**Product: 120 mm axial cooling fan, 38 mm deep, 12 V**

**Who needs it**
- Builders of servers, power supplies and inverters, who push air through densely packed cabinets and need to control and monitor each fan.

**Must fit**
- Standard bay: 120 x 120 x 38 mm.
- Four M4 screws on a 105 mm square, through 4.5 mm holes; either face may go against the bulkhead.
- Four-pin header: 0.64 mm square pins at 2.54 mm pitch, in the order ground, 12 V, tachometer, PWM.
- PWM at 25 kHz, full speed if left open. Tachometer: two pulses a turn.
- Lead at least 350 mm long outside the fan.

**Targets**
- Free air flow: at least 85 l/s.
- Pressure at zero flow: at least 220 Pa.
- Supply current: at most 3 A.
- Noise: at most 70 dB(A) at 1 m.
- Mass with lead: at most 370 g.
- Life: 60,000 h at 40 °C, running continuously, mounted any way up.
- Air temperature: 0 to 60 °C.
- Starts from any rest position; survives a blocked rotor and restarts by itself.
- Plastics to UL 94 V-0.

**Service**
- Replaced whole, with a screwdriver. The host supplies the finger guard.

**Business**
- 500,000 a year.
- Factory cost aim: USD 6.

**Maker**
- A fan and small-motor company with die casting, machining, plastics, presswork, winding and electronics assembly. Suppliers cover sintering, extrusion, forging, heat treatment, plating, springs, magnets, bearings, connectors and printed film.

---

**What the air demands**

The bay leaves room for a duct of 113 mm bore. With a 54 mm hub, the open ring is π(56.5² − 27²) = 77 cm². The required 85 l/s then passes at 11 m/s. A 70 mm hub would make the motor easier, but would shrink the ring to 62 cm² and raise the velocity pressure from 73 to 114 Pa. The motor must therefore fit behind 54 mm.

I choose 6,000 rpm, which gives the 111 mm impeller a tip speed of 35 m/s. I estimate 99 l/s free and 280 Pa at zero flow. Pressure follows speed squared, so 4,500 rpm would give only about 160 Pa.

**Seven blades, nine vanes**

The blades stand at about 31° to the plane of rotation at mid-span. There they move at 26 m/s, and air following them exactly would leave at 16 m/s. The estimated 99 l/s needs 13 m/s, which leaves room for slip.

Plain struts could hold the motor, but they would waste the swirl. About 23 W put into 0.12 kg/s of air at 26 m/s means a swirl of 7 m/s, or some 30 Pa. Nine curved vanes on the outlet side recover part of it and also carry the motor. Seven and nine share no factor, so the blades do not all pass vanes together, which helps the noise target.

The duct is flared at both ends and narrowest round the blades, where the tips clear it by 1.0 mm at the closest place.

**A motor inside out**

An inner rotor would need its coils and iron outside it, leaving a rotor radius of about 12 mm. A ring magnet turning outside the stator has a bore radius of 20.5 mm. At equal magnetic pull per area and equal length, torque goes with radius squared, so the inner rotor would give a third as much. The outer rotor wins, and the impeller fits directly over it.

Cost decides the electrics. A three-phase motor needs six power switches; a single-phase one needs four and a single Hall element. A bonded ferrite ring does the job without rare earth. The price is that a single-phase motor can stop where it has no torque. Each stator tooth face is therefore off centre: the air gap grows from about 0.5 to 1.2 mm across it, and the rotor parks past the dead point.

Four coils of 30 turns are wound in 0.75 mm wire and joined in series. With a mean turn of 55 mm, that is 6.6 m of wire, or 0.26 ohm cold. The driver limits the winding to 3.6 A, so it loses at most 3.4 W cold. If the tachometer pulses cease, the driver cuts the current and retries.

**Keeping the rotor running for years**

A sleeve bearing would be cheaper, but continuous duty in any position at 60 °C favours two shielded 4 x 9 x 4 ball bearings. They sit against opposite faces of one shoulder in a brass tube, with centres 16.5 mm apart.

A spring between the rotor bush and the first inner ring pushes the rotor toward the inlet, and a clip on the shaft stops it at the second. The spring is compressed from 7.5 to 4.5 mm. At 1.55 N/mm that gives 4.7 N, about four times the rotor's weight, so both bearings stay loaded any way up. The blades' thrust also points toward the inlet and goes to the clip.

If someone pushes the hub in, the bush stops on the tube after 0.5 mm. The hub and blades then still clear the base and vanes by at least 0.5 mm, and the shaft clears the label by 0.3 mm.

**One moulding for duct, vanes and base**

Die-cast aluminium would make a stiff frame and carry heat well. But the plastic frame weighs around 100 g, and the same shape in aluminium would add some 70 g, taking a 330 g fan past its 370 g limit. It would also need trimming. Glass-filled V-0 PBT gives duct, flanges, vanes and motor base in one shot round the bearing tube, which serves the cost aim.

Moulding sets the shape: draft on the duct and base, vanes that do not overlap along the axis, cored flange corners, and ribs that follow the travel of four corner slides. The impeller is the same material. Its blades do not overlap either, so it needs no slides.

**The metal pieces**

- The yoke is drawn from 1.2 mm steel, closes the magnet's flux and is zinc plated. Four studs on the impeller are heat staked through it.
- The brass bush is riveted into the yoke.
- The shaft is hardened stainless steel, ground to one diameter of 3.99 mm. It presses into the bush and slips through both bearings. Torque passes from magnet to yoke to impeller, so the only torque in the shaft is bearing drag.
- Twenty-four 0.5 mm laminations lock together with half-sheared pegs as they leave the die.

Moulded insulators cover both ends of the stack. The upper one carries the pins and a 48 mm FR4 ring board with heavy copper. A rib in the base enters the board's notch and turns the stator toward the lead's window.

**Getting the wires out**

Four 22 AWG wires run along a vane to a slot in the outlet flange. The slot narrows from 2.0 to 1.4 mm and pinches the 1.6 mm wires, which is meant to save a separate clamp. Its grip has yet to be proved by a pull test; if the wires slip, two holes beside the slot take a cable tie. Both supply wires together drop about 0.15 V at 2.7 A.

**What is bought**

Bearings, clip, magnet, magnet wire, lead wire, pins, plug, contacts and balancing putty are bought, in standard sizes where they exist.

**Order of assembly**

1. Mould the frame round the tube.
2. Fit insulators and pins to the stack, wind it, then solder on the board and lead.
3. Glue the stator to the tube from the inlet side and lay the lead.
4. Slide in the bearings with retaining compound, one from each side.
5. Build the rotor on the yoke: bush, shaft, impeller, magnet. Magnetise it and balance it with putty in two planes.
6. Add the spring, insert the rotor from the inlet side, and slide on the clip from the label side.
7. Stick on the label, crimp the contacts to the lead, snap them into the plug, and test.

**Check against the brief**

- Envelope, holes and header: met; 120 x 120 x 38 mm, 4.5 mm holes on 105 mm, four contacts at 2.54 mm. Either face can go against the bulkhead, as nose, label and wires all lie below the faces.
- Lead: met, about 400 mm outside the frame against 350 mm.
- Flow and pressure: to be tested; estimates 99 l/s and 280 Pa.
- Current: to be tested; rated at 2.7 A.
- PWM and tachometer signals: to be tested.
- Noise: to be tested; estimate 64 dB(A).
- Mass: met, about 330 g against 370 g.
- Life: to be tested; estimate 70,000 h at 40 °C.
- Temperature: to be tested. In air of 70 °C, ten degrees above the target, I estimate 105 °C at the Hall element, against its limit of 110 °C. This is the thinnest margin, and it rests on an estimate of the cooling inside the hub.
- Starting, blocked rotor and restart: to be tested.
- V-0 plastics: met by the frame, impeller, insulator and plug grades; label film, wire covering, board laminate, magnet binder and balancing putty to be confirmed.
- Service: met; four screws and one plug.
- Cost: USD 6 is not shown; parts, cycle times and tooling for 500,000 a year have still to be costed. The single-phase motor, ferrite magnet and one-piece frame serve it.

Two checks remain on the board. A MOSFET blocks reversed supply with far less loss than a diode, but its blocking needs a bench test. The driver's and Hall element's connections and thresholds must be checked against their data sheets before release.

design.py (build123d, millimetres) builds the pieces and their assembly, and ends with product, the parts list, where each made piece names the folder of its shop programs. Its other words: bodies: what moves as one, the first standing still; joins: how the copies of a body hold; joints: a tree, each at 0 in the pose drawn; flexible: thin and springy; springs: their two ends; cables: drawn only; order: each copy with the way it comes from, and how far; show: about six seconds of the product at work; set: formed after fitting; part_of: the larger machine; in_place: wound, tied or threaded where it sits; yearly: how many are made in a year; spec: the ratings, loads, sizes and flows of such a product; tools: tool points with their payload; tolerances: datums, sizes and fits that matter, by piece.

FILE: design.py
"""Axial fan 120 x 120 x 38, 12 V 2.7 A, with a single-phase brushless motor. It lies outlet up."""
from math import cos, degrees, exp, radians, sin, tan

from build123d import *


# Frame
side, depth, corner_r, flange = 120, 38, 5, 5
hole_pitch, hole_d = 105, 4.5  # standard face of a 120 mm fan, for M4
draft = 1
slope = tan(radians(draft))
throat_r, mouth_r, duct_r, cone_r, flare_z, wall_lean = 56.5, 58, 58.2, 63.3, 29, 0.25
bell_r, bell_z = 62, 9
flat_w, flat_span = 26, 118.8
hoop_r, hoop_h, hoop_zs = 60.5, 1.8, (13.4, 29.4)
rib_t, rib_gap, rib_reach, rib_foot = 2, 13.6, 68.5, 3
pocket_depth, pocket_wall, pocket_rim, pocket_end, pocket_r = 2.5, 1.7, 2, 48.3, 1.2
arrow_h, arrow_l, flow_arrow, turn_arrow = 0.4, 8.5, (23.6, 15.3), (20.8, 18)
channel_x, channel_y, channel_w, channel_depth = -34, -43.5, 6.6, 3
slot_l, slot_w, slot_y, tie_y, slit_w = 9, 2, -57, -53.6, 2.2
slot_taper = 3.5  # the slot narrows downward and pinches the wires, two on each side of its slit
notch_x, notch_l = -38.2, 6.5
base_r, base_z, wall = 27, 24, 2
well_d, well_l, boss_z, rim_r, base_ribs = 18, 36, 29.5, 25.5, 4
key_r, key_w, key_angle = 22.8, 1.4, 45  # one rib runs down the base's rim, into a notch in the board
window_w, window_angle = 5.5, 203
label_d, label_t, label_sink = 45.5, 0.1, 0.2

# Guide vanes: their angle at each radius, and level sections (z, offset and width along the circle)
vanes, base_blend, duct_blend, blend_reach, shutoff_land = 9, 1.8, 2.4, 1.2, 0.5
vane_radii = (26, 27, 28.5, 30.5, 34, 42, 51, 54.5, 56.5, 57.5, 58.1)
vane_angles = (10.5, 12, 14.2, 16.9, 21.2, 29.4, 36.4, 38.5, 39.7, 40.2, 40.5)
vane_sections = ((base_z, 7.6, 1.8), (27, 4.9, 2.4), (31, 2.2, 2.2), (35, 0.6, 1.7), (depth, 0, 1.3))

# Impeller: its edges' angles at each radius, and level sections (z, share of the chord, width along the circle)
blades, blade_pose, tip_r, tip_corner = 7, -1, 55.5, 6.5
nose_z, hub_top, hub_wall, hub_lean, hub_mouth = 1, 23, 1.7, 0.35, 25.7
blade_radii = (25, 33, 42, 52, 58, 72)
blade_lead = (16, 9, 3, -1, -1.5, -1.5)
blade_trail = (47.5, 43.5, 38.5, 32, 29, 29)
blade_droop = (0, 0, 0, 0, 4, 4)  # the tip is bent toward the inlet
blade_sections = ((3, -0.2, 2.2), (7, 0.16, 3.2), (12, 0.5, 3), (17, 0.79, 2.4), (hub_top, 1.08, 1.2))
stakes, stake_r, stake_d, stake_head = 4, 18.5, 3, (4.6, 0.7)
hub_ribs, hub_rib_w, hub_fit = 14, 1.3, 0.09
vents, vent_r, vent_d, dimple_d, dimple_h, sprue_d = 8, 12.5, 4.5, 8, 0.4, 4
putty_in, putty_out, putty_depth, putty_arc = 21.5, 24.5, 1.2, 8  # balancing pockets in the nose

# Motor
yoke_d, yoke_t, yoke_z, yoke_top, yoke_bend = 49, 1.2, 3.5, 25.5, 2.5
yoke_hole, spigot_d, stake_hole = 6.5, 6.45, stake_d + 0.15
magnet_d, magnet_bore, magnet_h = 46.58, 41, 18.5  # it seats where the yoke's corner begins, flush with the rim
bush_d, bush_head, push_in = 11, (8.2, 0.5), 0.5  # pushed in against its spring, the bush stops on the tube's end
shaft_d, shaft_fit, shaft_play, shaft_band, shaft_top = 4, 0.02, 0.01, 0.002, 37  # ground within its band, it stays tight in the hot bush
clip_groove, clip_t, clip_d, groove_w = 3.2, 0.6, 7, 0.65  # E-clip DIN 6799
bearing_d, bearing_w, bearing_zs, bearing_play = 9, 4, (14.5, 31), 0.02  # ball bearing 684, slid in with retaining compound
tube_d, tube_z, tube_top, tube_bore, seat_d, glue = 14, 10.5, 35, 8, 12, 0.06
lock_d, lock_z, lock_w, lead_in = 13, 30.5, 1.5, 0.3
spring_d, spring_wire, spring_coils, spring_free = 5.4, 0.5, 3, 7.5
laminations, lamination_t, teeth = 24, 0.5, 4
core_r, ring_r, shoe_r, tooth_w, tooth_gap, shoe_shift = 20, 9, 17.4, 6, 2.8, 0.5
slot_corner, key_corner = 1.2, 2.4
peg_r, peg_d, peg_h, peg_fit = 16.8, 1.5, 0.25, 0.02  # the peg has the die's size, the pit the punch's
liner, liner_play, liner_gap, insulator_r, collar_h = 0.8, 0.1, 2.4, 19.5, 5.2
coil_from, coil_to, coil_build, coil_wire, enamel = 9.2, 14.4, 3.9, 0.75, 0.06
hall_advance = 12  # the sensor lies so many degrees ahead of a slot, to reverse the current in time for 6000 rpm
pin_r, pin_d, pin_l, pin_fit, post_d, post_h = 17.8, 1.2, 7, 0.1, 3.2, 2.8  # the fit is that of the knurl's crests
wired_pins, idle_pins = (90, 180), (270, 0)
board_d, board_bore, board_t, board_pin_hole, notch_r, notch_w = 48, 15, 1.2, 1.5, key_r - 0.3, key_w + 0.4
lead_pads, pad_hole = [(18, y) for y in (-4.5, -1.5, 1.5, 4.5)], 1
stack = laminations * lamination_t
stack_top = tube_z + stack
board_z = stack_top + collar_h
magnet_z = yoke_top - magnet_h
shaft_z = yoke_z - bush_head[1]
spring_z = tube_z - push_in
bush_h = spring_z - yoke_z - yoke_t
bush_bore = shaft_d - shaft_play - shaft_fit
spring_l = bearing_zs[0] - spring_z

# Lead of 22 AWG; its plug has the pitch and order of the four-wire fan standard: ground, 12 V, tachometer, PWM
wire_d, twist_pitch, wire_colours = 1.6, 20, ("black", "#d8264a", "#f0b020", "#2f78b8")
wire_lanes, slot_lanes = (-1.5, 1.5, -0.5, 0.5), (-2.1, 2, -1.1, 1)  # each wire's place across the channel and the slot, in wire widths
plug_w, plug_l, plug_h, plug_pitch = 10.6, 13, 4.6, 2.54
cavity_w, cavity_h, plug_floor, barb_y = 1.9, 3.2, 0.7, 6
contact_w, contact_h, contact_t, barrel_l = 1.8, 2, 0.3, 3
plug_place = Location((-75.2, -17.5, 0), 5)
lead_run = ((-21, -70, 8), (-8, -74.5, 7), (6, -74, 6), (22, -72.5, 5), (41, -70.5, 5), (54, -67.5, 5), (64, -61, 5), (70, -51, 5),
            (72.5, -38, 5), (70, 0, 3), (68, 45, 3), (63, 63, 3), (45, 68, 3), (0, 67, 3), (-35, 65, 7), (-52, 52, 10),
            (-61, 40, 10), (-67, 26, 9.5), (-71, 14, 8), (-74.5, 1, 5), (-76, -7, 3.5))

ON_FLOOR = (Align.CENTER, Align.CENTER, Align.MIN)


def polar(r, angle, z=0):
    return Vector(r * cos(radians(angle)), r * sin(radians(angle)), z)


def turned(*corners):
    """The solid of an outline of (r, z) corners, turned about z."""
    with BuildPart() as body:
        with BuildSketch(Plane.XZ):
            Polygon(*corners, align=None)
        revolve(axis=Axis.Z)
    return body.part


def strip(z, radii, left, right, straight=0):
    """A level outline between two sides, given by their angle at each radius: curved, but for the last few straight steps."""
    smooth = len(radii) - straight
    sides = [[polar(r, angle, z) for r, angle in zip(radii, angles)] for angles in (left, right)]
    curves = [Edge.make_spline(points[:smooth], parameters=list(radii[:smooth])) for points in sides]
    corners = sides[0][smooth - 1:] + sides[1][smooth - 1:][::-1]
    lines = [Edge.make_line(a, b) for a, b in zip(corners, corners[1:])]
    return Wire([curves[0], *lines, curves[1], Edge.make_line(sides[1][0], sides[0][0])])


def vane_side(along, at_base=0, at_duct=0):
    """Angles of a line that runs beside the vane's top edge, and blends into base or duct."""
    blend = lambda r: at_base * exp((base_r - r) / blend_reach) - at_duct * exp((r - mouth_r) / blend_reach)
    return [angle + degrees((along + blend(r)) / r) for r, angle in zip(vane_radii, vane_angles)]


def vane():
    return Solid.make_loft([strip(z, vane_radii, vane_side(at - w / 2, 0, duct_blend), vane_side(at + w / 2, base_blend))
                            for z, at, w in vane_sections])


def under_vane():
    """The room under a vane, which is moulded from the inlet side."""
    back = -vane_sections[-1][2] / 2 - shutoff_land
    return Solid.make_loft([strip(z, vane_radii, vane_side(back - 3 * slope * (depth - z), 0, duct_blend), vane_side(at))
                            for z, at, _ in vane_sections])


def shelf(z, height):
    """The outline of the shelf that carries the lead over the duct's edge, at some height."""
    with BuildPart() as block:
        with BuildSketch(Plane.XY.offset(z)):
            with Locations((channel_x + 0.5, channel_y)):
                Rectangle(channel_w + 4, 12, align=(Align.CENTER, Align.MAX))
            Circle(vane_radii[-1] + 0.05, mode=Mode.INTERSECT)
        extrude(amount=height)
    return block.part


def lead_window():
    """The opening in the base's rim where the lead comes out."""
    with BuildPart() as window:
        with BuildSketch(Plane.XY.offset(base_z)):
            with PolarLocations(base_r - wall / 2, 1, window_angle):
                Rectangle(2.5 * wall, window_w)
        extrude(amount=depth - wall - 0.5 - base_z, taper=3 * draft)
    return window.part


def between_flanges(outer):
    """The gap between the flanges, which opens outward by the draft."""
    thick = lambda r: flange - slope * (r - side / 2)
    return turned((throat_r, thick(throat_r)), (outer, thick(outer)), (outer, depth - thick(outer)), (throat_r, depth - thick(throat_r)))


def pockets(bore_r, clear_x):
    """The corner pockets of a flange; the one beside the lead's slot ends at clear_x."""
    with BuildSketch() as sketch:
        Rectangle(side - 2 * pocket_rim, side - 2 * pocket_rim)
        Circle(bore_r + pocket_wall, mode=Mode.SUBTRACT)
        with GridLocations(pocket_end + side / 2, pocket_end + side / 2, 2, 2):
            Rectangle(side / 2 - pocket_end, side / 2 - pocket_end, mode=Mode.SUBTRACT)
        for angle in (45, -45):
            Rectangle(2 * side, pocket_wall, rotation=angle, mode=Mode.SUBTRACT)
        Polygon((clear_x, -side / 2), (0, -side / 2), (0, 0), (clear_x, clear_x), align=None, mode=Mode.SUBTRACT)
        offset(amount=-pocket_r)
        offset(amount=pocket_r)
    return sketch.sketch


def duct():
    """The duct's outside: inlet cone, two hoops and four flats."""
    low, high = flange - 1, depth - flange + 1
    hoops = [corner for z in hoop_zs for corner in
             ((duct_r, z - hoop_h / 2 - 0.1), (hoop_r, z - hoop_h / 2), (hoop_r, z + hoop_h / 2), (duct_r, z + hoop_h / 2 + 0.1))]
    with BuildPart() as body:
        add(turned((0, low), (cone_r, low), (duct_r, bell_z + 0.5), *hoops, (duct_r + 1.5, high), (0, high)))
        with BuildSketch(Plane.XY.offset(low)):
            with PolarLocations(flat_span / 2, 4):
                Trapezoid(flat_w + 6, 4, 53, rotation=-90, align=(Align.CENTER, Align.MAX))
        extrude(amount=high - low)
        Box(flat_span, flat_span, depth, align=ON_FLOOR, mode=Mode.INTERSECT)
    return body.part


def corner_ribs():
    """The two ribs that tie the flanges together at a corner; their diagonal lies along x."""
    with BuildPart() as ribs:
        with BuildSketch(Plane.XY.offset(flange - 2)):
            with Locations((throat_r - 1, rib_gap / 2), (throat_r - 1, -rib_gap / 2)):
                Trapezoid(rib_t + 0.4, rib_reach + rib_foot - throat_r + 0.5, 90 - draft, rotation=-90, align=(Align.CENTER, Align.MIN))
        extrude(amount=depth - 2 * flange + 4)
        with BuildSketch(Plane.XZ):
            with Locations((rib_reach, depth / 2)):
                RectangleRounded(20, depth - 2 * flange + 1, rib_foot, align=(Align.MIN, Align.CENTER))
        extrude(amount=rib_gap, both=True, mode=Mode.SUBTRACT)
        fillet([edge for edge in ribs.edges() if edge.center().X > rib_reach - 0.1 and edge.bounding_box().size.Z > 0.1], 0.6)
    return ribs.part


def arrows():
    """Raised arrows for the ways of the air and of the impeller."""
    with BuildPart() as marks:
        with BuildSketch(Plane(origin=(0, 0, 0), x_dir=(1, -1, 0), z_dir=(-1, -1, 0))):
            with Locations(Location(flow_arrow), Location(turn_arrow, 90)):
                Polygon((1.1, 0), (1.1, 4.5), (2.1, 4.5), (0, arrow_l), (-2.1, 4.5), (-1.1, 4.5), (-1.1, 0), align=None)
        extrude(amount=side / 2)
        Cylinder(duct_r + arrow_h, depth, align=ON_FLOOR, mode=Mode.INTERSECT)
    return marks.part


def air_passage():
    """The duct's inside: a bell at the inlet, cut back at the four flats, and a flare at the outlet."""
    with BuildPart() as air:
        add(turned((0, 0), (bell_r, 0), (bell_r - 1.5, flange - 1), (throat_r + wall_lean, bell_z), (throat_r, base_z),
                   (throat_r + 0.1, flare_z), (mouth_r, depth), (0, depth)))
        with PolarLocations(0, 4):
            with Locations(Location((mouth_r, 0, 0), (0, -draft, 0))):
                Box(10, side, 2 * bell_z + 2, align=(Align.MIN, Align.CENTER, Align.CENTER), mode=Mode.SUBTRACT)
    return air.part


def well(margin, low):
    """The oblong well under the label, with a margin: the clip's applicator works in one end, and the sprue is cut off in the other."""
    with BuildPart() as room:
        with BuildSketch(Plane.XY.offset(low)):
            SlotOverall(well_l + 2 * margin, well_d + 2 * margin, rotation=window_angle)
        extrude(amount=depth - low, taper=-draft)
    return room.part


def motor_base():
    """A ribbed cup with a boss round the bearing tube, a key for the board and a recess for the label."""
    floor, under_well, tube_r = depth - wall, tube_top - wall, tube_d / 2
    with BuildPart() as base:
        add(turned((base_r, base_z), (base_r - wall_lean, depth), (0, depth), (0, floor), (rim_r - 0.4, floor), (rim_r, base_z)))
        add(well(wall, under_well))
        add(turned((0, boss_z), (tube_r + wall - 0.1, boss_z), (tube_r + wall, under_well), (0, under_well)))
        for z, inner, width, count in ((under_well + 0.5, well_d / 2, 1.1, base_ribs), (board_z - 0.5, key_r, key_w, 1)):
            with BuildSketch(Plane.XY.offset(z)):
                with PolarLocations(inner, count, window_angle + key_angle):
                    Rectangle(rim_r + 0.2 - inner, width, align=(Align.MIN, Align.CENTER))
            extrude(amount=floor + 0.5 - z, taper=-draft)
        add(well(0, tube_top), mode=Mode.SUBTRACT)
        with Locations((0, 0, depth)):
            Hole(label_d / 2 + 0.25, label_sink)
        add(turned((0, boss_z), (tube_r, boss_z), (tube_r, lock_z), (lock_d / 2, lock_z), (lock_d / 2, lock_z + lock_w),
                   (tube_r, lock_z + lock_w), (tube_r, tube_top), (0, tube_top)), mode=Mode.SUBTRACT)
    return base.part


def under_vanes():
    with BuildPart() as room:
        with PolarLocations(0, vanes):
            add(under_vane())
        add(shelf(base_z, depth - base_z))
        add(shelf(depth - flange + 1, flange), mode=Mode.SUBTRACT)
    return room.part


def inlet_draft():
    """Under the vanes, duct and base keep the draft of the inlet side."""
    return turned((base_r, base_z), (throat_r, base_z), (throat_r - wall_lean, depth), (base_r + wall_lean, depth))


def make_frame(webs=True):
    with BuildPart() as frame:
        # Flanges, duct and ribs
        with BuildSketch(Plane.XY.offset(depth - flange - 0.1)):
            RectangleRounded(side, side, corner_r)
        extrude(amount=flange + 0.1, taper=draft)
        chamfer(frame.edges().group_by(Axis.Z)[-1], 0.3)
        mirror(about=Plane.XY.offset(depth / 2))
        add(between_flanges(side), mode=Mode.SUBTRACT)
        add(duct())
        add(arrows())
        with PolarLocations(0, 4, 45):
            add(corner_ribs())
        add(air_passage(), mode=Mode.SUBTRACT)
        # Pockets and mounting holes
        with BuildSketch(Plane.XY.offset(depth)):
            add(pockets(mouth_r, channel_x - slot_l / 2 - wall))
        extrude(amount=-pocket_depth, mode=Mode.SUBTRACT)
        with BuildSketch():
            add(pockets(bell_r, -hole_pitch / 2))
        extrude(amount=pocket_depth, mode=Mode.SUBTRACT)
        with GridLocations(hole_pitch, hole_pitch, 2, 2):
            Hole(hole_d / 2)
        # Motor base on its vanes
        add(motor_base())
        with PolarLocations(0, vanes):
            add(vane())
        if webs:
            add(under_vanes() - inlet_draft())
        add(lead_window(), mode=Mode.SUBTRACT)
        # The lead's channel, the slot that grips it, two spare holes that a tie can go through, and a hook in the inlet flange
        add(shelf(depth - flange, flange))
        with BuildSketch(Plane.XY.offset(depth)):
            with Locations((channel_x, slot_y)):
                Rectangle(channel_w, channel_y - slot_y + 1, align=(Align.CENTER, Align.MIN))
        extrude(amount=-channel_depth, mode=Mode.SUBTRACT)
        with BuildSketch(Plane.XY.offset(depth)):
            with Locations((channel_x, slot_y)):
                RectangleRounded(slot_l, slot_w, 0.6)
                with Locations((-0.7, 0)):
                    Rectangle(slit_w, 2 * slot_w, align=(Align.CENTER, Align.MAX))
        extrude(amount=-flange - 0.1, taper=slot_taper, mode=Mode.SUBTRACT)
        with BuildSketch(Plane.XY.offset(depth)):
            with Locations((channel_x, tie_y)), GridLocations(slot_l - slot_w, 0, 2, 1):
                RectangleRounded(slot_w, slit_w, 0.4)
        extrude(amount=-flange - 0.1, mode=Mode.SUBTRACT)
        with BuildSketch():
            with Locations((notch_x + slot_w / 2, slot_y + slot_w / 2)):
                RectangleRounded(notch_l, slot_w, 0.6, align=(Align.MAX, Align.MAX))
                with Locations((0, -slot_w / 2)):
                    Rectangle(slot_w, 2 * slot_w, align=(Align.MAX, Align.MAX))
        extrude(amount=flange + 0.1, mode=Mode.SUBTRACT)
    return frame.part


def blade_side(share, along=0):
    """Angles of a line at some share of the chord, moved along the circle."""
    return [lead + share * (trail - lead) + droop + degrees(along / r)
            for r, lead, trail, droop in zip(blade_radii, blade_lead, blade_trail, blade_droop)]


def blade():
    with BuildPart() as body:
        add(Solid.make_loft([strip(z, blade_radii, blade_side(share, -w / 2), blade_side(share, w / 2), straight=2)
                             for z, share, w in blade_sections]))
        with BuildSketch() as plan:
            with BuildLine():
                radii = (base_r - 1, *blade_radii[1:3], tip_r)
                lead, trail = (Spline(*[polar(r, angle) for r, angle in zip(radii, angles)]) for angles in (blade_lead, blade_trail))
                Spline(*[polar(tip_r, blade_lead[3] + (blade_trail[3] - blade_lead[3]) * i / 6) for i in range(7)])
                RadiusArc(lead @ 0, trail @ 0, -radii[0])
            make_face()
            fillet(plan.vertices().sort_by_distance((0, 0, 0))[-2:], tip_corner)
        extrude(amount=base_z, mode=Mode.INTERSECT)
    return body.part


def over_blade():
    """The room over a blade, which is moulded from the outlet side."""
    low, first, _ = blade_sections[0]
    return Solid.make_loft([strip(z, blade_radii, blade_side(first, -2 - 3 * slope * (z - low)), blade_side(share), straight=2)
                            for z, share, _ in blade_sections])


def hub_rib():
    """A crush rib: its flanks have draft, and its narrow crest has none, so that it grips the yoke all the way up."""
    crest = (yoke_d - hub_fit) / 2
    with BuildPart() as rib:
        for z, width in ((nose_z + hub_wall, hub_rib_w + 0.7), (hub_top - 1, hub_rib_w + 0.3)):
            with BuildSketch(Plane.XY.offset(z)):
                with Locations((crest, 0)):
                    Trapezoid(width, 1.5, 68, rotation=90, align=(Align.CENTER, Align.MAX))
        loft()
    return rib.part


def make_impeller(staked=True):
    floor, inner, low = nose_z + hub_wall, base_r - hub_lean - hub_wall, blade_sections[0][0]
    ledge = yoke_z - 0.1
    with BuildPart() as pads:  # over the blades the hub has the draft of the outlet side
        with PolarLocations(0, blades):
            add(over_blade())
        add(turned((base_r - 1, low), (base_r + 0.1 + hub_lean, low), (base_r + 0.1, hub_top), (base_r - 1, hub_top)), mode=Mode.INTERSECT)
    with BuildPart() as impeller:
        add(turned((0, nose_z), (base_r - hub_lean, nose_z), (base_r, hub_top), (hub_mouth, hub_top), (inner, ledge),
                   (putty_in - 0.5, ledge), (putty_in - 1.5, floor), (0, floor)))
        fillet(impeller.edges().filter_by(GeomType.CIRCLE).group_by(Axis.Z)[0], low - nose_z - 0.2)
        fillet(impeller.edges().filter_by(GeomType.CIRCLE).filter_by_position(Axis.Z, ledge - 0.01, ledge + 0.01).sort_by(SortBy.RADIUS)[-1], 0.8)
        # Ribs are pressed over the yoke's wall; the pockets between them are one balancing plane
        with PolarLocations(0, hub_ribs):
            add(hub_rib())
        # Pockets in the nose are the other
        with BuildSketch(Plane.XY.offset(nose_z)):
            Circle(putty_out)
            Circle(putty_in, mode=Mode.SUBTRACT)
            with PolarLocations(putty_out, hub_ribs):
                Rectangle(putty_out / 2, hub_rib_w, mode=Mode.SUBTRACT)
        extrude(amount=putty_depth, mode=Mode.SUBTRACT)
        # A dimple round the sprue's stub, and vents that let air through the winding
        with Locations((0, 0, nose_z)):
            add(ring(dimple_d, sprue_d, dimple_h), mode=Mode.SUBTRACT)
        with PolarLocations(vent_r, vents, 180 / vents):
            Hole(vent_d / 2)
        # Studs pass through the yoke and are staked over it
        head_d, head_h = stake_head
        with PolarLocations(stake_r, stakes), Locations((0, 0, floor)):
            Cylinder(stake_d, yoke_z - floor, align=ON_FLOOR)
            Cylinder(stake_d / 2, yoke_z + yoke_t - floor + (0 if staked else head_h * (head_d / stake_d) ** 2), align=ON_FLOOR)
        if staked:
            with PolarLocations(stake_r, stakes), Locations((0, 0, yoke_z + yoke_t)):
                Cylinder(head_d / 2, head_h, align=ON_FLOOR)
        add(pads.part)
        with PolarLocations(0, blades):
            add(blade())
    return impeller.part


def putty(*corners):
    """A dab of balancing putty in the middle of a pocket. Its place and size differ from rotor to rotor."""
    with BuildPart() as dab:
        with BuildSketch(Plane.XZ.rotated((0, 0, 180 / hub_ribs - putty_arc / 2))):
            Polygon(*corners, align=None)
        revolve(axis=Axis.Z, revolution_arc=putty_arc)
    return dab.part


def make_nose_weight():
    return putty((putty_in, nose_z), (putty_out, nose_z), (putty_out, nose_z + putty_depth), (putty_in, nose_z + putty_depth))


def make_rim_weight():
    return putty((yoke_d / 2, hub_top - 3), (hub_mouth - 0.12, hub_top - 3), (hub_mouth, hub_top), (yoke_d / 2, hub_top))


def ring(outer_d, inner_d, height):
    with BuildPart() as body:
        with BuildSketch():
            Circle(outer_d / 2)
            Circle(inner_d / 2, mode=Mode.SUBTRACT)
        extrude(amount=height)
    return body.part


def make_bearing_tube():
    """Knurled and grooved where the frame grips it; the stator sits on its thin end."""
    low, high, bore = bearing_zs[0] + bearing_w, bearing_zs[1], bearing_d + bearing_play
    with BuildPart() as tube:
        with BuildSketch(Plane.XZ):
            Polygon(*[(d / 2, z) for d, z in (
                (bore, tube_z), (seat_d, tube_z), (seat_d, stack_top), (tube_d, stack_top), (tube_d, lock_z), (lock_d, lock_z),
                (lock_d, lock_z + lock_w), (tube_d, lock_z + lock_w), (tube_d, tube_top), (bore, tube_top), (bore, high),
                (tube_bore, high), (tube_bore, low), (bore, low))], align=None)
        revolve(axis=Axis.Z)
        ends = tube.edges().filter_by(GeomType.CIRCLE).group_by(Axis.Z)
        chamfer(ends[0] + ends[-1].sort_by(SortBy.RADIUS)[:1], lead_in)
    return tube.part


def make_yoke():
    with BuildPart() as yoke:
        Cylinder(yoke_d / 2, yoke_top - yoke_z, align=ON_FLOOR)
        fillet(yoke.edges().group_by(Axis.Z)[0], yoke_bend + yoke_t)
        offset(amount=-yoke_t, openings=yoke.faces().sort_by(Axis.Z)[-1])
        Hole(yoke_hole / 2)
        with PolarLocations(stake_r, stakes):
            Hole(stake_hole / 2)
        with PolarLocations(vent_r, vents, 180 / vents):
            Hole(vent_d / 2)
    return yoke.part

def make_bush(riveted=True):
    """Riveted over in a nest that centres the yoke's wall on the bore; its spigot swells to fill the yoke's hole."""
    head_d, head_h = bush_head
    steps = ((head_d, -head_h, head_h), (yoke_hole, 0, yoke_t))
    if not riveted:
        length = sum(h * (d ** 2 - bush_bore ** 2) for d, _, h in steps) / (spigot_d ** 2 - bush_bore ** 2)
        steps = ((spigot_d, yoke_t - length, length),)
    with BuildPart() as bush:
        for d, z, h in (*steps, (bush_d, yoke_t, bush_h)):
            with Locations((0, 0, z)):
                Cylinder(d / 2, h, align=ON_FLOOR)
        Hole(bush_bore / 2)
    return bush.part


def make_shaft():
    """Pressed through the bush until it meets the anvil under the rivet head. A slip fit in both bearings, so that the spring preloads them."""
    with BuildPart() as shaft:
        with Locations((0, 0, shaft_z)):
            Cylinder((shaft_d - shaft_play) / 2, shaft_top - shaft_z, align=ON_FLOOR)
        ends = shaft.edges().filter_by(GeomType.CIRCLE).group_by(Axis.Z)
        chamfer(ends[0] + ends[-1], lead_in)
        with Locations((0, 0, tube_top + clip_t - groove_w)):
            add(ring(2 * shaft_d, clip_groove, groove_w), mode=Mode.SUBTRACT)
    return shaft.part


def slots(margin=0):
    """The four winding slots of the stator, less a margin. One corner of each is rounder, so the insulators take the stack one way up only."""
    with BuildSketch() as sketch:
        Circle(shoe_r - margin)
        Circle(ring_r + margin, mode=Mode.SUBTRACT)
        with PolarLocations(shoe_r / 2, teeth):
            Rectangle(shoe_r, tooth_w + 2 * margin, mode=Mode.SUBTRACT)
        corners = sketch.vertices()
        keys = [v for v in corners if Vector(v).length > (ring_r + shoe_r) / 2 and v.X * v.Y * (abs(v.X) - abs(v.Y)) > 0]
        fillet([v for v in corners if v not in keys], slot_corner - margin)
        fillet([sketch.vertices().sort_by_distance(v)[0] for v in keys], key_corner - margin)
    return sketch.sketch


def make_lamination():
    """Each tooth's face lies off centre, so that the rotor parks past dead centre and starts the way it runs."""
    with BuildPart() as lamination:
        with BuildSketch() as outline:
            with BuildSketch(mode=Mode.PRIVATE) as quarter:
                with Locations((0, -shoe_shift)):
                    Circle(core_r - shoe_shift * sin(radians(180 / teeth)))
                Rectangle(2 * core_r, 2 * core_r, rotation=-45, align=(Align.MIN, Align.MIN), mode=Mode.INTERSECT)
            with PolarLocations(0, teeth):
                add(quarter.sketch)
            add(slots(), mode=Mode.SUBTRACT)
            with PolarLocations(shoe_r, teeth, 180 / teeth):
                Rectangle(shoe_r / 2, tooth_gap, mode=Mode.SUBTRACT)
            fillet([v for v in outline.vertices() if abs(abs(v.X) - abs(v.Y)) < tooth_gap], 0.4)
            Circle(seat_d / 2 + glue / 2, mode=Mode.SUBTRACT)
        extrude(amount=lamination_t)
        # Half-sheared pegs lock each sheet in the pits of the one before, so the stack leaves the die in one piece
        with PolarLocations(peg_r, teeth):
            Cylinder((peg_d + peg_fit) / 2, 2 * peg_h)
        with PolarLocations(peg_r, teeth), Locations((0, 0, lamination_t)):
            Hole(peg_d / 2, peg_h)
    return lamination.part


def former(collar):
    """Covers one end of the stack and lines the slots to half their depth; a collar and split guards keep the coils in."""
    reach = stack / 2 - 0.25
    with BuildPart() as body:
        add(ring(2 * insulator_r, tube_d + 0.4, liner))
        add(turned((coil_from - 1.2, liner), (coil_from - 0.1, liner), (coil_from - 0.15, collar), (coil_from - 1.15, collar)))
        with BuildSketch(Plane.XY.offset(liner)):
            with PolarLocations(coil_to + 0.55, teeth), GridLocations(0, tooth_w - 1, 1, 2):
                Rectangle(1, 2.4)
        extrude(amount=coil_build, taper=draft)
        with BuildSketch(Plane.XY.offset(-reach)):
            add(slots(liner_play + reach * slope / 2))
        extrude(amount=reach, taper=-draft / 2)
        with BuildSketch(Plane.XY.offset(-reach)):
            add(slots(liner_play + liner + reach * slope / 2))
        extrude(amount=reach + liner, taper=-draft / 2, mode=Mode.SUBTRACT)
        with BuildSketch(Plane.XY.offset(-reach)):
            with PolarLocations(shoe_r, teeth, 180 / teeth):
                Rectangle(shoe_r / 2, liner_gap)
        extrude(amount=reach + liner, taper=draft / 2, mode=Mode.SUBTRACT)
    return body.part


def make_insulator():
    """On the board's side. Two posts are short, to leave room for the winding's ends; the other two carry the board with the collar."""
    with BuildPart() as insulator:
        add(former(collar_h))
        for angles, height in ((wired_pins, post_h), (idle_pins, collar_h)):
            with BuildSketch(Plane.XY.offset(liner)):
                with Locations(*[polar(pin_r, angle) for angle in angles]):
                    Circle(post_d / 2)
            extrude(amount=height - liner, taper=draft)
        with PolarLocations(pin_r, teeth), Locations((0, 0, collar_h)):
            Hole((pin_d - pin_fit) / 2, collar_h - liner)
    return insulator.part


def make_end_insulator():
    """On the yoke's side: of the other hand, with holes for the first sheet's pegs."""
    with BuildPart() as insulator:
        add(former(liner + coil_build))
        mirror(about=Plane.XZ, mode=Mode.REPLACE)
        with PolarLocations(peg_r, teeth):
            Hole(peg_d / 2 + 0.2)
    return insulator.part


def make_coil():
    """Five layers of six turns round one tooth."""
    w, h = tooth_w + 2 * (liner + liner_play + 0.06), stack + 2 * liner
    with BuildPart() as coil:
        with BuildSketch(Plane.YZ.offset(coil_from)):
            RectangleRounded(w + 2 * coil_build, h + 2 * coil_build, coil_build)
            Rectangle(w, h, mode=Mode.SUBTRACT)
        extrude(amount=coil_to - coil_from)
    return coil.part


def make_board():
    with BuildPart() as board:
        add(ring(board_d, board_bore, board_t))
        with BuildSketch():
            with PolarLocations(notch_r + notch_w, 1, key_angle):
                SlotOverall(2 * notch_w, notch_w)
        extrude(amount=board_t, mode=Mode.SUBTRACT)
        with PolarLocations(pin_r, teeth, 180 / teeth):
            Hole(board_pin_hole / 2)
        with Locations(*lead_pads):
            Hole(pad_hole / 2)
    return board.part


def make_label():
    with BuildPart() as label:
        Cylinder(label_d / 2, label_t, align=ON_FLOOR)
    return label.part


def make_outer_ring():
    with BuildPart() as outer:
        add(ring(bearing_d, 7.55, bearing_w))
        with Locations((0, 0, 0.3)):
            add(ring(bearing_d, 5.7, bearing_w - 0.6))
    return outer.part


def make_clip():
    with BuildPart() as clip:
        add(ring(clip_d, clip_groove, clip_t))
        with BuildSketch():
            Polygon((0, 1.35), (1.5, 1.35), (4, 2.2), (4, -2.2), (1.5, -1.35), (0, -1.35), align=None)
        extrude(amount=clip_t, mode=Mode.SUBTRACT)
    return clip.part


def make_pin():
    with BuildPart() as pin:
        Cylinder(pin_d / 2, pin_l, align=ON_FLOOR)
    return pin.part


def make_plug():
    """The wires enter at y = 0, the header's pins at the far end, under two keying ribs and the latch ramp."""
    with BuildPart() as plug:
        Box(plug_w, plug_l, plug_h, align=(Align.CENTER, Align.MAX, Align.MIN))
        with Locations((0, -plug_l, plug_h)):
            with Locations((-plug_w / 2 + 0.5, 0), (plug_w / 2 - 0.5, 0)):
                Box(1, 7.5, 0.8, align=(Align.CENTER, Align.MIN, Align.MIN))
        with BuildSketch(Plane.YZ):
            with Locations((-plug_l, plug_h)):
                Trapezoid(2.4, 0.5, 30, 45, align=Align.MIN)
        extrude(amount=plug_w / 2, both=True)
        with GridLocations(plug_pitch, 0, 4, 1):
            with Locations((0, 0, plug_floor)):
                Box(cavity_w, plug_l - 1, cavity_h, align=(Align.CENTER, Align.MAX, Align.MIN), mode=Mode.SUBTRACT)
            with Locations((0, -plug_l, plug_h - 1.4)):
                Box(1.1, 4, 0.9, mode=Mode.SUBTRACT)
            with Locations((0, -barb_y, 0)):
                Box(1.2, 3.5, plug_floor, align=(Align.CENTER, Align.MAX, Align.MIN), mode=Mode.SUBTRACT)
    return plug.part


def make_contact():
    """A crimp barrel, a channel with a barb that latches in the plug's window, and a spring that bears on the header's pin."""
    tail, nose, floor = -1.5, 1.1 - plug_l, plug_floor + contact_t
    with BuildPart() as contact:
        with Locations((0, nose, plug_floor)):
            Box(contact_w, tail - nose, contact_h, align=(Align.CENTER, Align.MIN, Align.MIN))
        with Locations((0, nose, floor)):
            Box(contact_w - 2 * contact_t, tail - barrel_l - nose, contact_h, align=(Align.CENTER, Align.MIN, Align.MIN), mode=Mode.SUBTRACT)
        with BuildSketch(Plane.YZ):
            with BuildLine():
                Polyline((nose + 0.1, floor), (nose + 0.1, floor + 1.2), (nose + 3.4, floor + 2.2), (nose + 5, floor + 1.7))
                offset(amount=contact_t, side=Side.RIGHT, kind=Kind.INTERSECTION)
            make_face()
            Polygon((-barb_y - 2.5, floor), (-barb_y, plug_floor - 0.4), (-barb_y, floor), align=None)
        extrude(amount=0.5, both=True)
    return contact.part


def wire(k):
    """Wire k from its pad, along the vane and through the slot, then twisted with the others as far as its contact."""
    up, lay = (0, 0, 1), depth - channel_depth + wire_d / 2
    x, pinched = (channel_x + lanes[k] * wire_d for lanes in (wire_lanes, slot_lanes))
    pad = on_board * Location((*lead_pads[k], board_t))
    window = on_board * Location((base_r - wall / 2, (k // 2 - 0.5) * 1.3 * wire_d, 3.2 + k % 2 * 1.1 * wire_d))
    points = [(pad.position, up), (window.position, polar(1, window_angle + 20)),
              ((x + 3.5, -24, lay - 3 + k % 2), (-0.3, -1, 0.2)), ((x, channel_y, lay), (0, -1, 0)),
              ((x, slot_y + 2.4, lay + 1.2), (0, -1, 0)), ((pinched, slot_y, lay - 1.2), (0, 0, -1)),
              ((pinched, slot_y, depth - flange), (0, 0, -1)), ((x + 1.5, -63, 21), (0.3, -0.5, -1))]
    run = Edge.make_spline([Vector(p) for p in lead_run])
    steps = 4 * round(run.length / twist_pitch)
    for i in range(steps + 1):
        along = run.tangent_at(i / steps)
        arm = Vector(up).cross(along).normalized().rotate(Axis((0, 0, 0), along), 90 * (i + k) + 45) * wire_d * 0.75
        points.append((run.position_at(i / steps) + arm, along + along.cross(arm) * radians(360) / twist_pitch))
    into = Vector(0, -1, 0).rotate(Axis.Z, plug_place.orientation.Z)
    points += [((plug_place * Location(((k - 1.5) * plug_pitch, y, 1.8))).position, into) for y in (1, -1.5)]
    return {"d": wire_d, "finish": f"{wire_colours[k]} plastic", "through": [["frame", tuple(at), tuple(way)] for at, way in points]}


def coil_lead(*points):
    """Magnet wire through points on the stator."""
    places = [(on_stator * Location(point)).position for point in points]
    ways = [b - a for a, b in zip(places[:1] + places[:-1], places[1:] + places[-1:])]
    return {"d": coil_wire, "finish": "copper", "through": [["frame", tuple(at), tuple(way)] for at, way in zip(places, ways)]}


def winding_end(angle):
    """Out of a coil between its guards, and twice round a pin, where it is dip soldered before the board goes on."""
    pitch = coil_wire + enamel
    foot = polar(pin_r, angle, stack_top + post_h + pitch / 2)
    wraps = [foot + polar((pin_d + coil_wire) / 2, angle + 240 + 60 * i, pitch * i / 6) for i in range(13)]
    return coil_lead(polar(coil_to - 0.5, angle, foot.Z), *wraps)


on_rotor, on_stator = Rot(0, 0, blade_pose), Rot(0, 0, window_angle + 180 / teeth)
on_board = Location((0, 0, board_z), window_angle)

if __name__ == "__main__":
    lamination, coil, pin, contact = make_lamination(), make_coil(), make_pin(), make_contact()
    outer_ring, inner_ring = make_outer_ring(), ring(5.6, shaft_d, bearing_w)
    assembly = Compound(children=[
        make_frame(),  # Frame-1
        make_bearing_tube(),  # Bearing tube-1
        Pos(0, 0, depth - label_sink) * make_label(),  # Label-1
        *[on_stator * Pos(0, 0, tube_z + i * lamination_t) * lamination for i in range(laminations)],  # Lamination
        on_stator * Pos(0, 0, stack_top) * make_insulator(),  # Insulator-1
        on_stator * Pos(0, 0, tube_z) * Rot(180, 0, 0) * make_end_insulator(),  # End insulator-1
        *[on_stator * Pos(0, 0, tube_z + stack / 2) * place * coil for place in PolarLocations(0, teeth)],  # Coil
        *[on_stator * Pos(0, 0, stack_top + liner) * place * pin for place in PolarLocations(pin_r, teeth)],  # Terminal pin
        on_board * make_board(),  # Circuit board-1
        *[Pos(0, 0, z) * outer_ring for z in bearing_zs],  # Bearing outer ring
        *[Pos(0, 0, z) * inner_ring for z in bearing_zs],  # Bearing inner ring
        on_rotor * make_impeller(),  # Impeller-1
        on_rotor * Pos(0, 0, yoke_z) * make_yoke(),  # Yoke-1
        Pos(0, 0, magnet_z) * ring(magnet_d, magnet_bore, magnet_h),  # Magnet-1
        on_rotor * make_nose_weight(),  # Nose weight-1
        on_rotor * Rot(0, 0, 180) * make_rim_weight(),  # Rim weight-1
        Pos(0, 0, yoke_z) * make_bush(),  # Bush-1
        make_shaft(),  # Shaft-1
        Pos(0, 0, spring_z) * ring(spring_d, spring_d - 2 * spring_wire, spring_l),  # Preload spring-1
        Location((0, 0, tube_top), window_angle) * make_clip(),  # E-clip-1
        plug_place * make_plug(),  # Plug-1
        *[plug_place * place * contact for place in GridLocations(plug_pitch, 0, 4, 1)],  # Crimp contact
    ])


def copies(name, count):
    return [f"{name}-{i + 1}" for i in range(count)]


sheets, coils, pins, contacts = copies("Lamination", laminations), copies("Coil", teeth), copies("Terminal pin", teeth), copies("Crimp contact", 4)
weights, coil_bottom = ["Nose weight-1", "Rim weight-1"], tube_z - liner - coil_build / 2
above, below = [0, 0, 1], [0, 0, -1]
product = {
    "name": "Axial fan 120 x 38, 12 V 32 W, 210 CFM, 280 Pa",
    "yearly": 500000,
    "pieces": {
        "Frame": {"folder": "frame", "material": "PBT-GF30 V0", "finish": "#2e3034 plastic"},
        "Impeller": {"folder": "impeller", "material": "PBT-GF30 V0", "finish": "#26272b plastic", "set": True},
        "Bearing tube": {"folder": "bearing_tube", "material": "brass C360", "finish": "brass"},
        "Yoke": {"folder": "yoke", "material": "steel DC01", "finish": "zinc steel"},
        "Bush": {"folder": "bush", "material": "brass C260", "finish": "brass", "set": True},
        "Shaft": {"folder": "shaft", "material": "stainless steel 420", "finish": "stainless steel"},
        "Preload spring": {"folder": "preload_spring", "material": "stainless steel 304", "finish": "stainless steel"},
        "Lamination": {"folder": "lamination", "material": "electrical steel M400-50A", "finish": "steel"},
        "Insulator": {"folder": "insulator", "material": "PBT-GF30 V0", "finish": "#e8e4d8 plastic"},
        "End insulator": {"folder": "end_insulator", "material": "PBT-GF30 V0", "finish": "#e8e4d8 plastic"},
        "Circuit board": {"folder": "circuit_board", "material": "FR4", "finish": "green plastic"},
        "Label": {"folder": "label", "material": "PET", "finish": "white plastic"},
        "Coil": {"bought": "enamelled copper wire 0.75 mm, class 155, 30 turns", "material": "copper", "finish": "copper", "grams": 6.6},
        "Magnet": {"bought": "rubber-bonded ferrite ring magnet 46.6 x 41 x 18.5, 4 poles, 0.25 T", "material": "ferrite",
                   "finish": "#3a3532 plastic", "grams": 26},
        "Nose weight": {"bought": "epoxy balancing putty", "material": "epoxy", "finish": "#55585e plastic", "grams": 0.02},
        "Rim weight": {"bought": "epoxy balancing putty, 2 g/cm3", "material": "epoxy", "finish": "#55585e plastic", "grams": 0.02},
        "Terminal pin": {"bought": "knurled terminal pin 1.2 x 7, tinned brass", "material": "brass", "finish": "tin", "grams": 0.07},
        "Bearing outer ring": {"bought": "BEARING 684"},
        "Bearing inner ring": {"bought": "BEARING 684"},
        "E-clip": {"bought": "DIN6799 3.2"},
        "Plug": {"bought": "fan plug housing, 4 ways, 2.54 pitch", "material": "PA6 V0", "finish": "#f3f0e2 plastic", "grams": 0.4},
        "Crimp contact": {"bought": "crimp contact 2.54 pitch, 4 A, 22 AWG", "material": "phosphor bronze", "finish": "tin",
                          "grams": 0.06, "flexible": True},
    },
    "bodies": {"frame": ["Frame-1"],
               "rotor": ["Impeller-1", "Yoke-1", "Magnet-1", "Bush-1", "Shaft-1", "Preload spring-1", "E-clip-1", *weights,
                         *copies("Bearing inner ring", 2)]},
    "joins": [
        ["Frame-1", "Bearing tube-1", "overmould"], ["Label-1", "Frame-1", "glue"],
        *[[sheet, "Bearing tube-1", "glue"] for sheet in sheets], *[[lower, upper, "press"] for lower, upper in zip(sheets, sheets[1:])],
        *[[coil, insulator, "tie"] for coil in coils for insulator in ("Insulator-1", "End insulator-1")],
        *[[pin, other, how] for pin in pins for other, how in (("Insulator-1", "press"), ("Circuit board-1", "solder"))],
        *[[outer, "Bearing tube-1", "glue"] for outer in copies("Bearing outer ring", 2)],
        *[[contact, "Plug-1", "snap"] for contact in contacts],
        ["Bush-1", "Yoke-1", "stake"], ["Impeller-1", "Yoke-1", "stake"], ["Shaft-1", "Bush-1", "press"],
        ["Magnet-1", "Yoke-1", "glue"], ["E-clip-1", "Shaft-1", "snap"], *[[weight, "Impeller-1", "glue"] for weight in weights],
    ],
    "joints": [{"name": "spin", "type": "hinge", "on": "frame", "moves": "rotor", "at": [0, 0, depth / 2], "axis": below}],
    "springs": [{"copy": "Preload spring-1", "from": ["rotor", [0, 0, spring_z]], "to": ["rotor", [0, 0, bearing_zs[0]]]}],
    "cables": [
        *[wire(k) for k in range(4)],
        # The winding runs from one pin through all four coils, wound each way in turn, to the next; two pins only carry the board
        *[winding_end(angle) for angle in wired_pins],
        *[coil_lead(*[polar(coil_from + out, angle + turn, coil_bottom) for out, turn in ((1.5, 25), (0.5, 45), (1.5, 65))])
          for angle in (180, 270, 0)],
    ],
    "order": [
        # The frame is moulded round the tube, and the lead is soldered on before the stator goes in
        {"put": ["Bearing tube-1"]}, {"put": ["Frame-1"], "from": above, "travel": 40},
        {"group": "stator", "steps": [
            {"put": sheets[:1]}, *[{"put": [sheet], "from": above, "travel": 10} for sheet in sheets[1:]],
            {"put": ["Insulator-1"], "from": above, "travel": 15}, {"put": ["End insulator-1"], "from": below, "travel": 15},
            {"put": pins, "from": above, "travel": 10}, {"put": coils, "in_place": "wound"},
            {"put": ["Circuit board-1"], "from": above, "travel": 10}]},
        {"put": ["@stator"], "from": below, "travel": 35},
        {"put": ["Bearing outer ring-1", "Bearing inner ring-1"], "from": below, "travel": 20},
        {"put": ["Bearing outer ring-2", "Bearing inner ring-2"], "from": above, "travel": 15},
        {"group": "rotor", "steps": [
            {"put": ["Yoke-1"]}, {"put": ["Bush-1"], "from": above, "travel": 25}, {"put": ["Shaft-1"], "from": above, "travel": 25},
            {"put": ["Impeller-1"], "from": below, "travel": 25}, {"put": ["Magnet-1"], "from": above, "travel": 35},
            {"put": weights[:1], "from": below, "travel": 5}, {"put": weights[1:], "from": above, "travel": 10},
            {"put": ["Preload spring-1"], "from": above, "travel": 35}]},
        {"put": ["@rotor"], "from": below, "travel": 45},
        {"put": ["E-clip-1"], "path": [tuple(polar(-8, window_angle)), [0, 0, 10]]},
        {"put": ["Label-1"], "from": above, "travel": 10},
        {"group": "plug", "steps": [{"put": ["Plug-1"]}, {"put": contacts, "from": tuple(polar(1, 90 + plug_place.orientation.Z)), "travel": 15}]},
        {"put": ["@plug"], "from": [-1, 0, 0], "travel": 20},
    ],
    "show": [{"move": {"spin": 180}, "seconds": 1.5}, {"move": {"spin": 2160}, "seconds": 4.5, "steady": True}],
    "part_of": "server",
    "tolerances": {"Shaft": {"features": [{"at": [(shaft_d - shaft_play) / 2, 0, spring_z], "size": [-shaft_band, shaft_band]}]}},
    "spec": {
        "size": [None, None, depth], "grams": 330, "volts": 12, "watts": 32.4, "ambient": 70,
        "mates": [["Frame-1", "fan 120"]],
        "swap": {"pull": [0, -1, 0], "grip": "Frame-1", "tools": True},  # after the host's four screws and the plug
        "air": {"in": below, "watts": 1000, "rise": 15},  # the host's heat, at a working point of 56 l/s
        "amps": {"Crimp contact-1": 2.7, "Crimp contact-2": 2.7},
    },
}
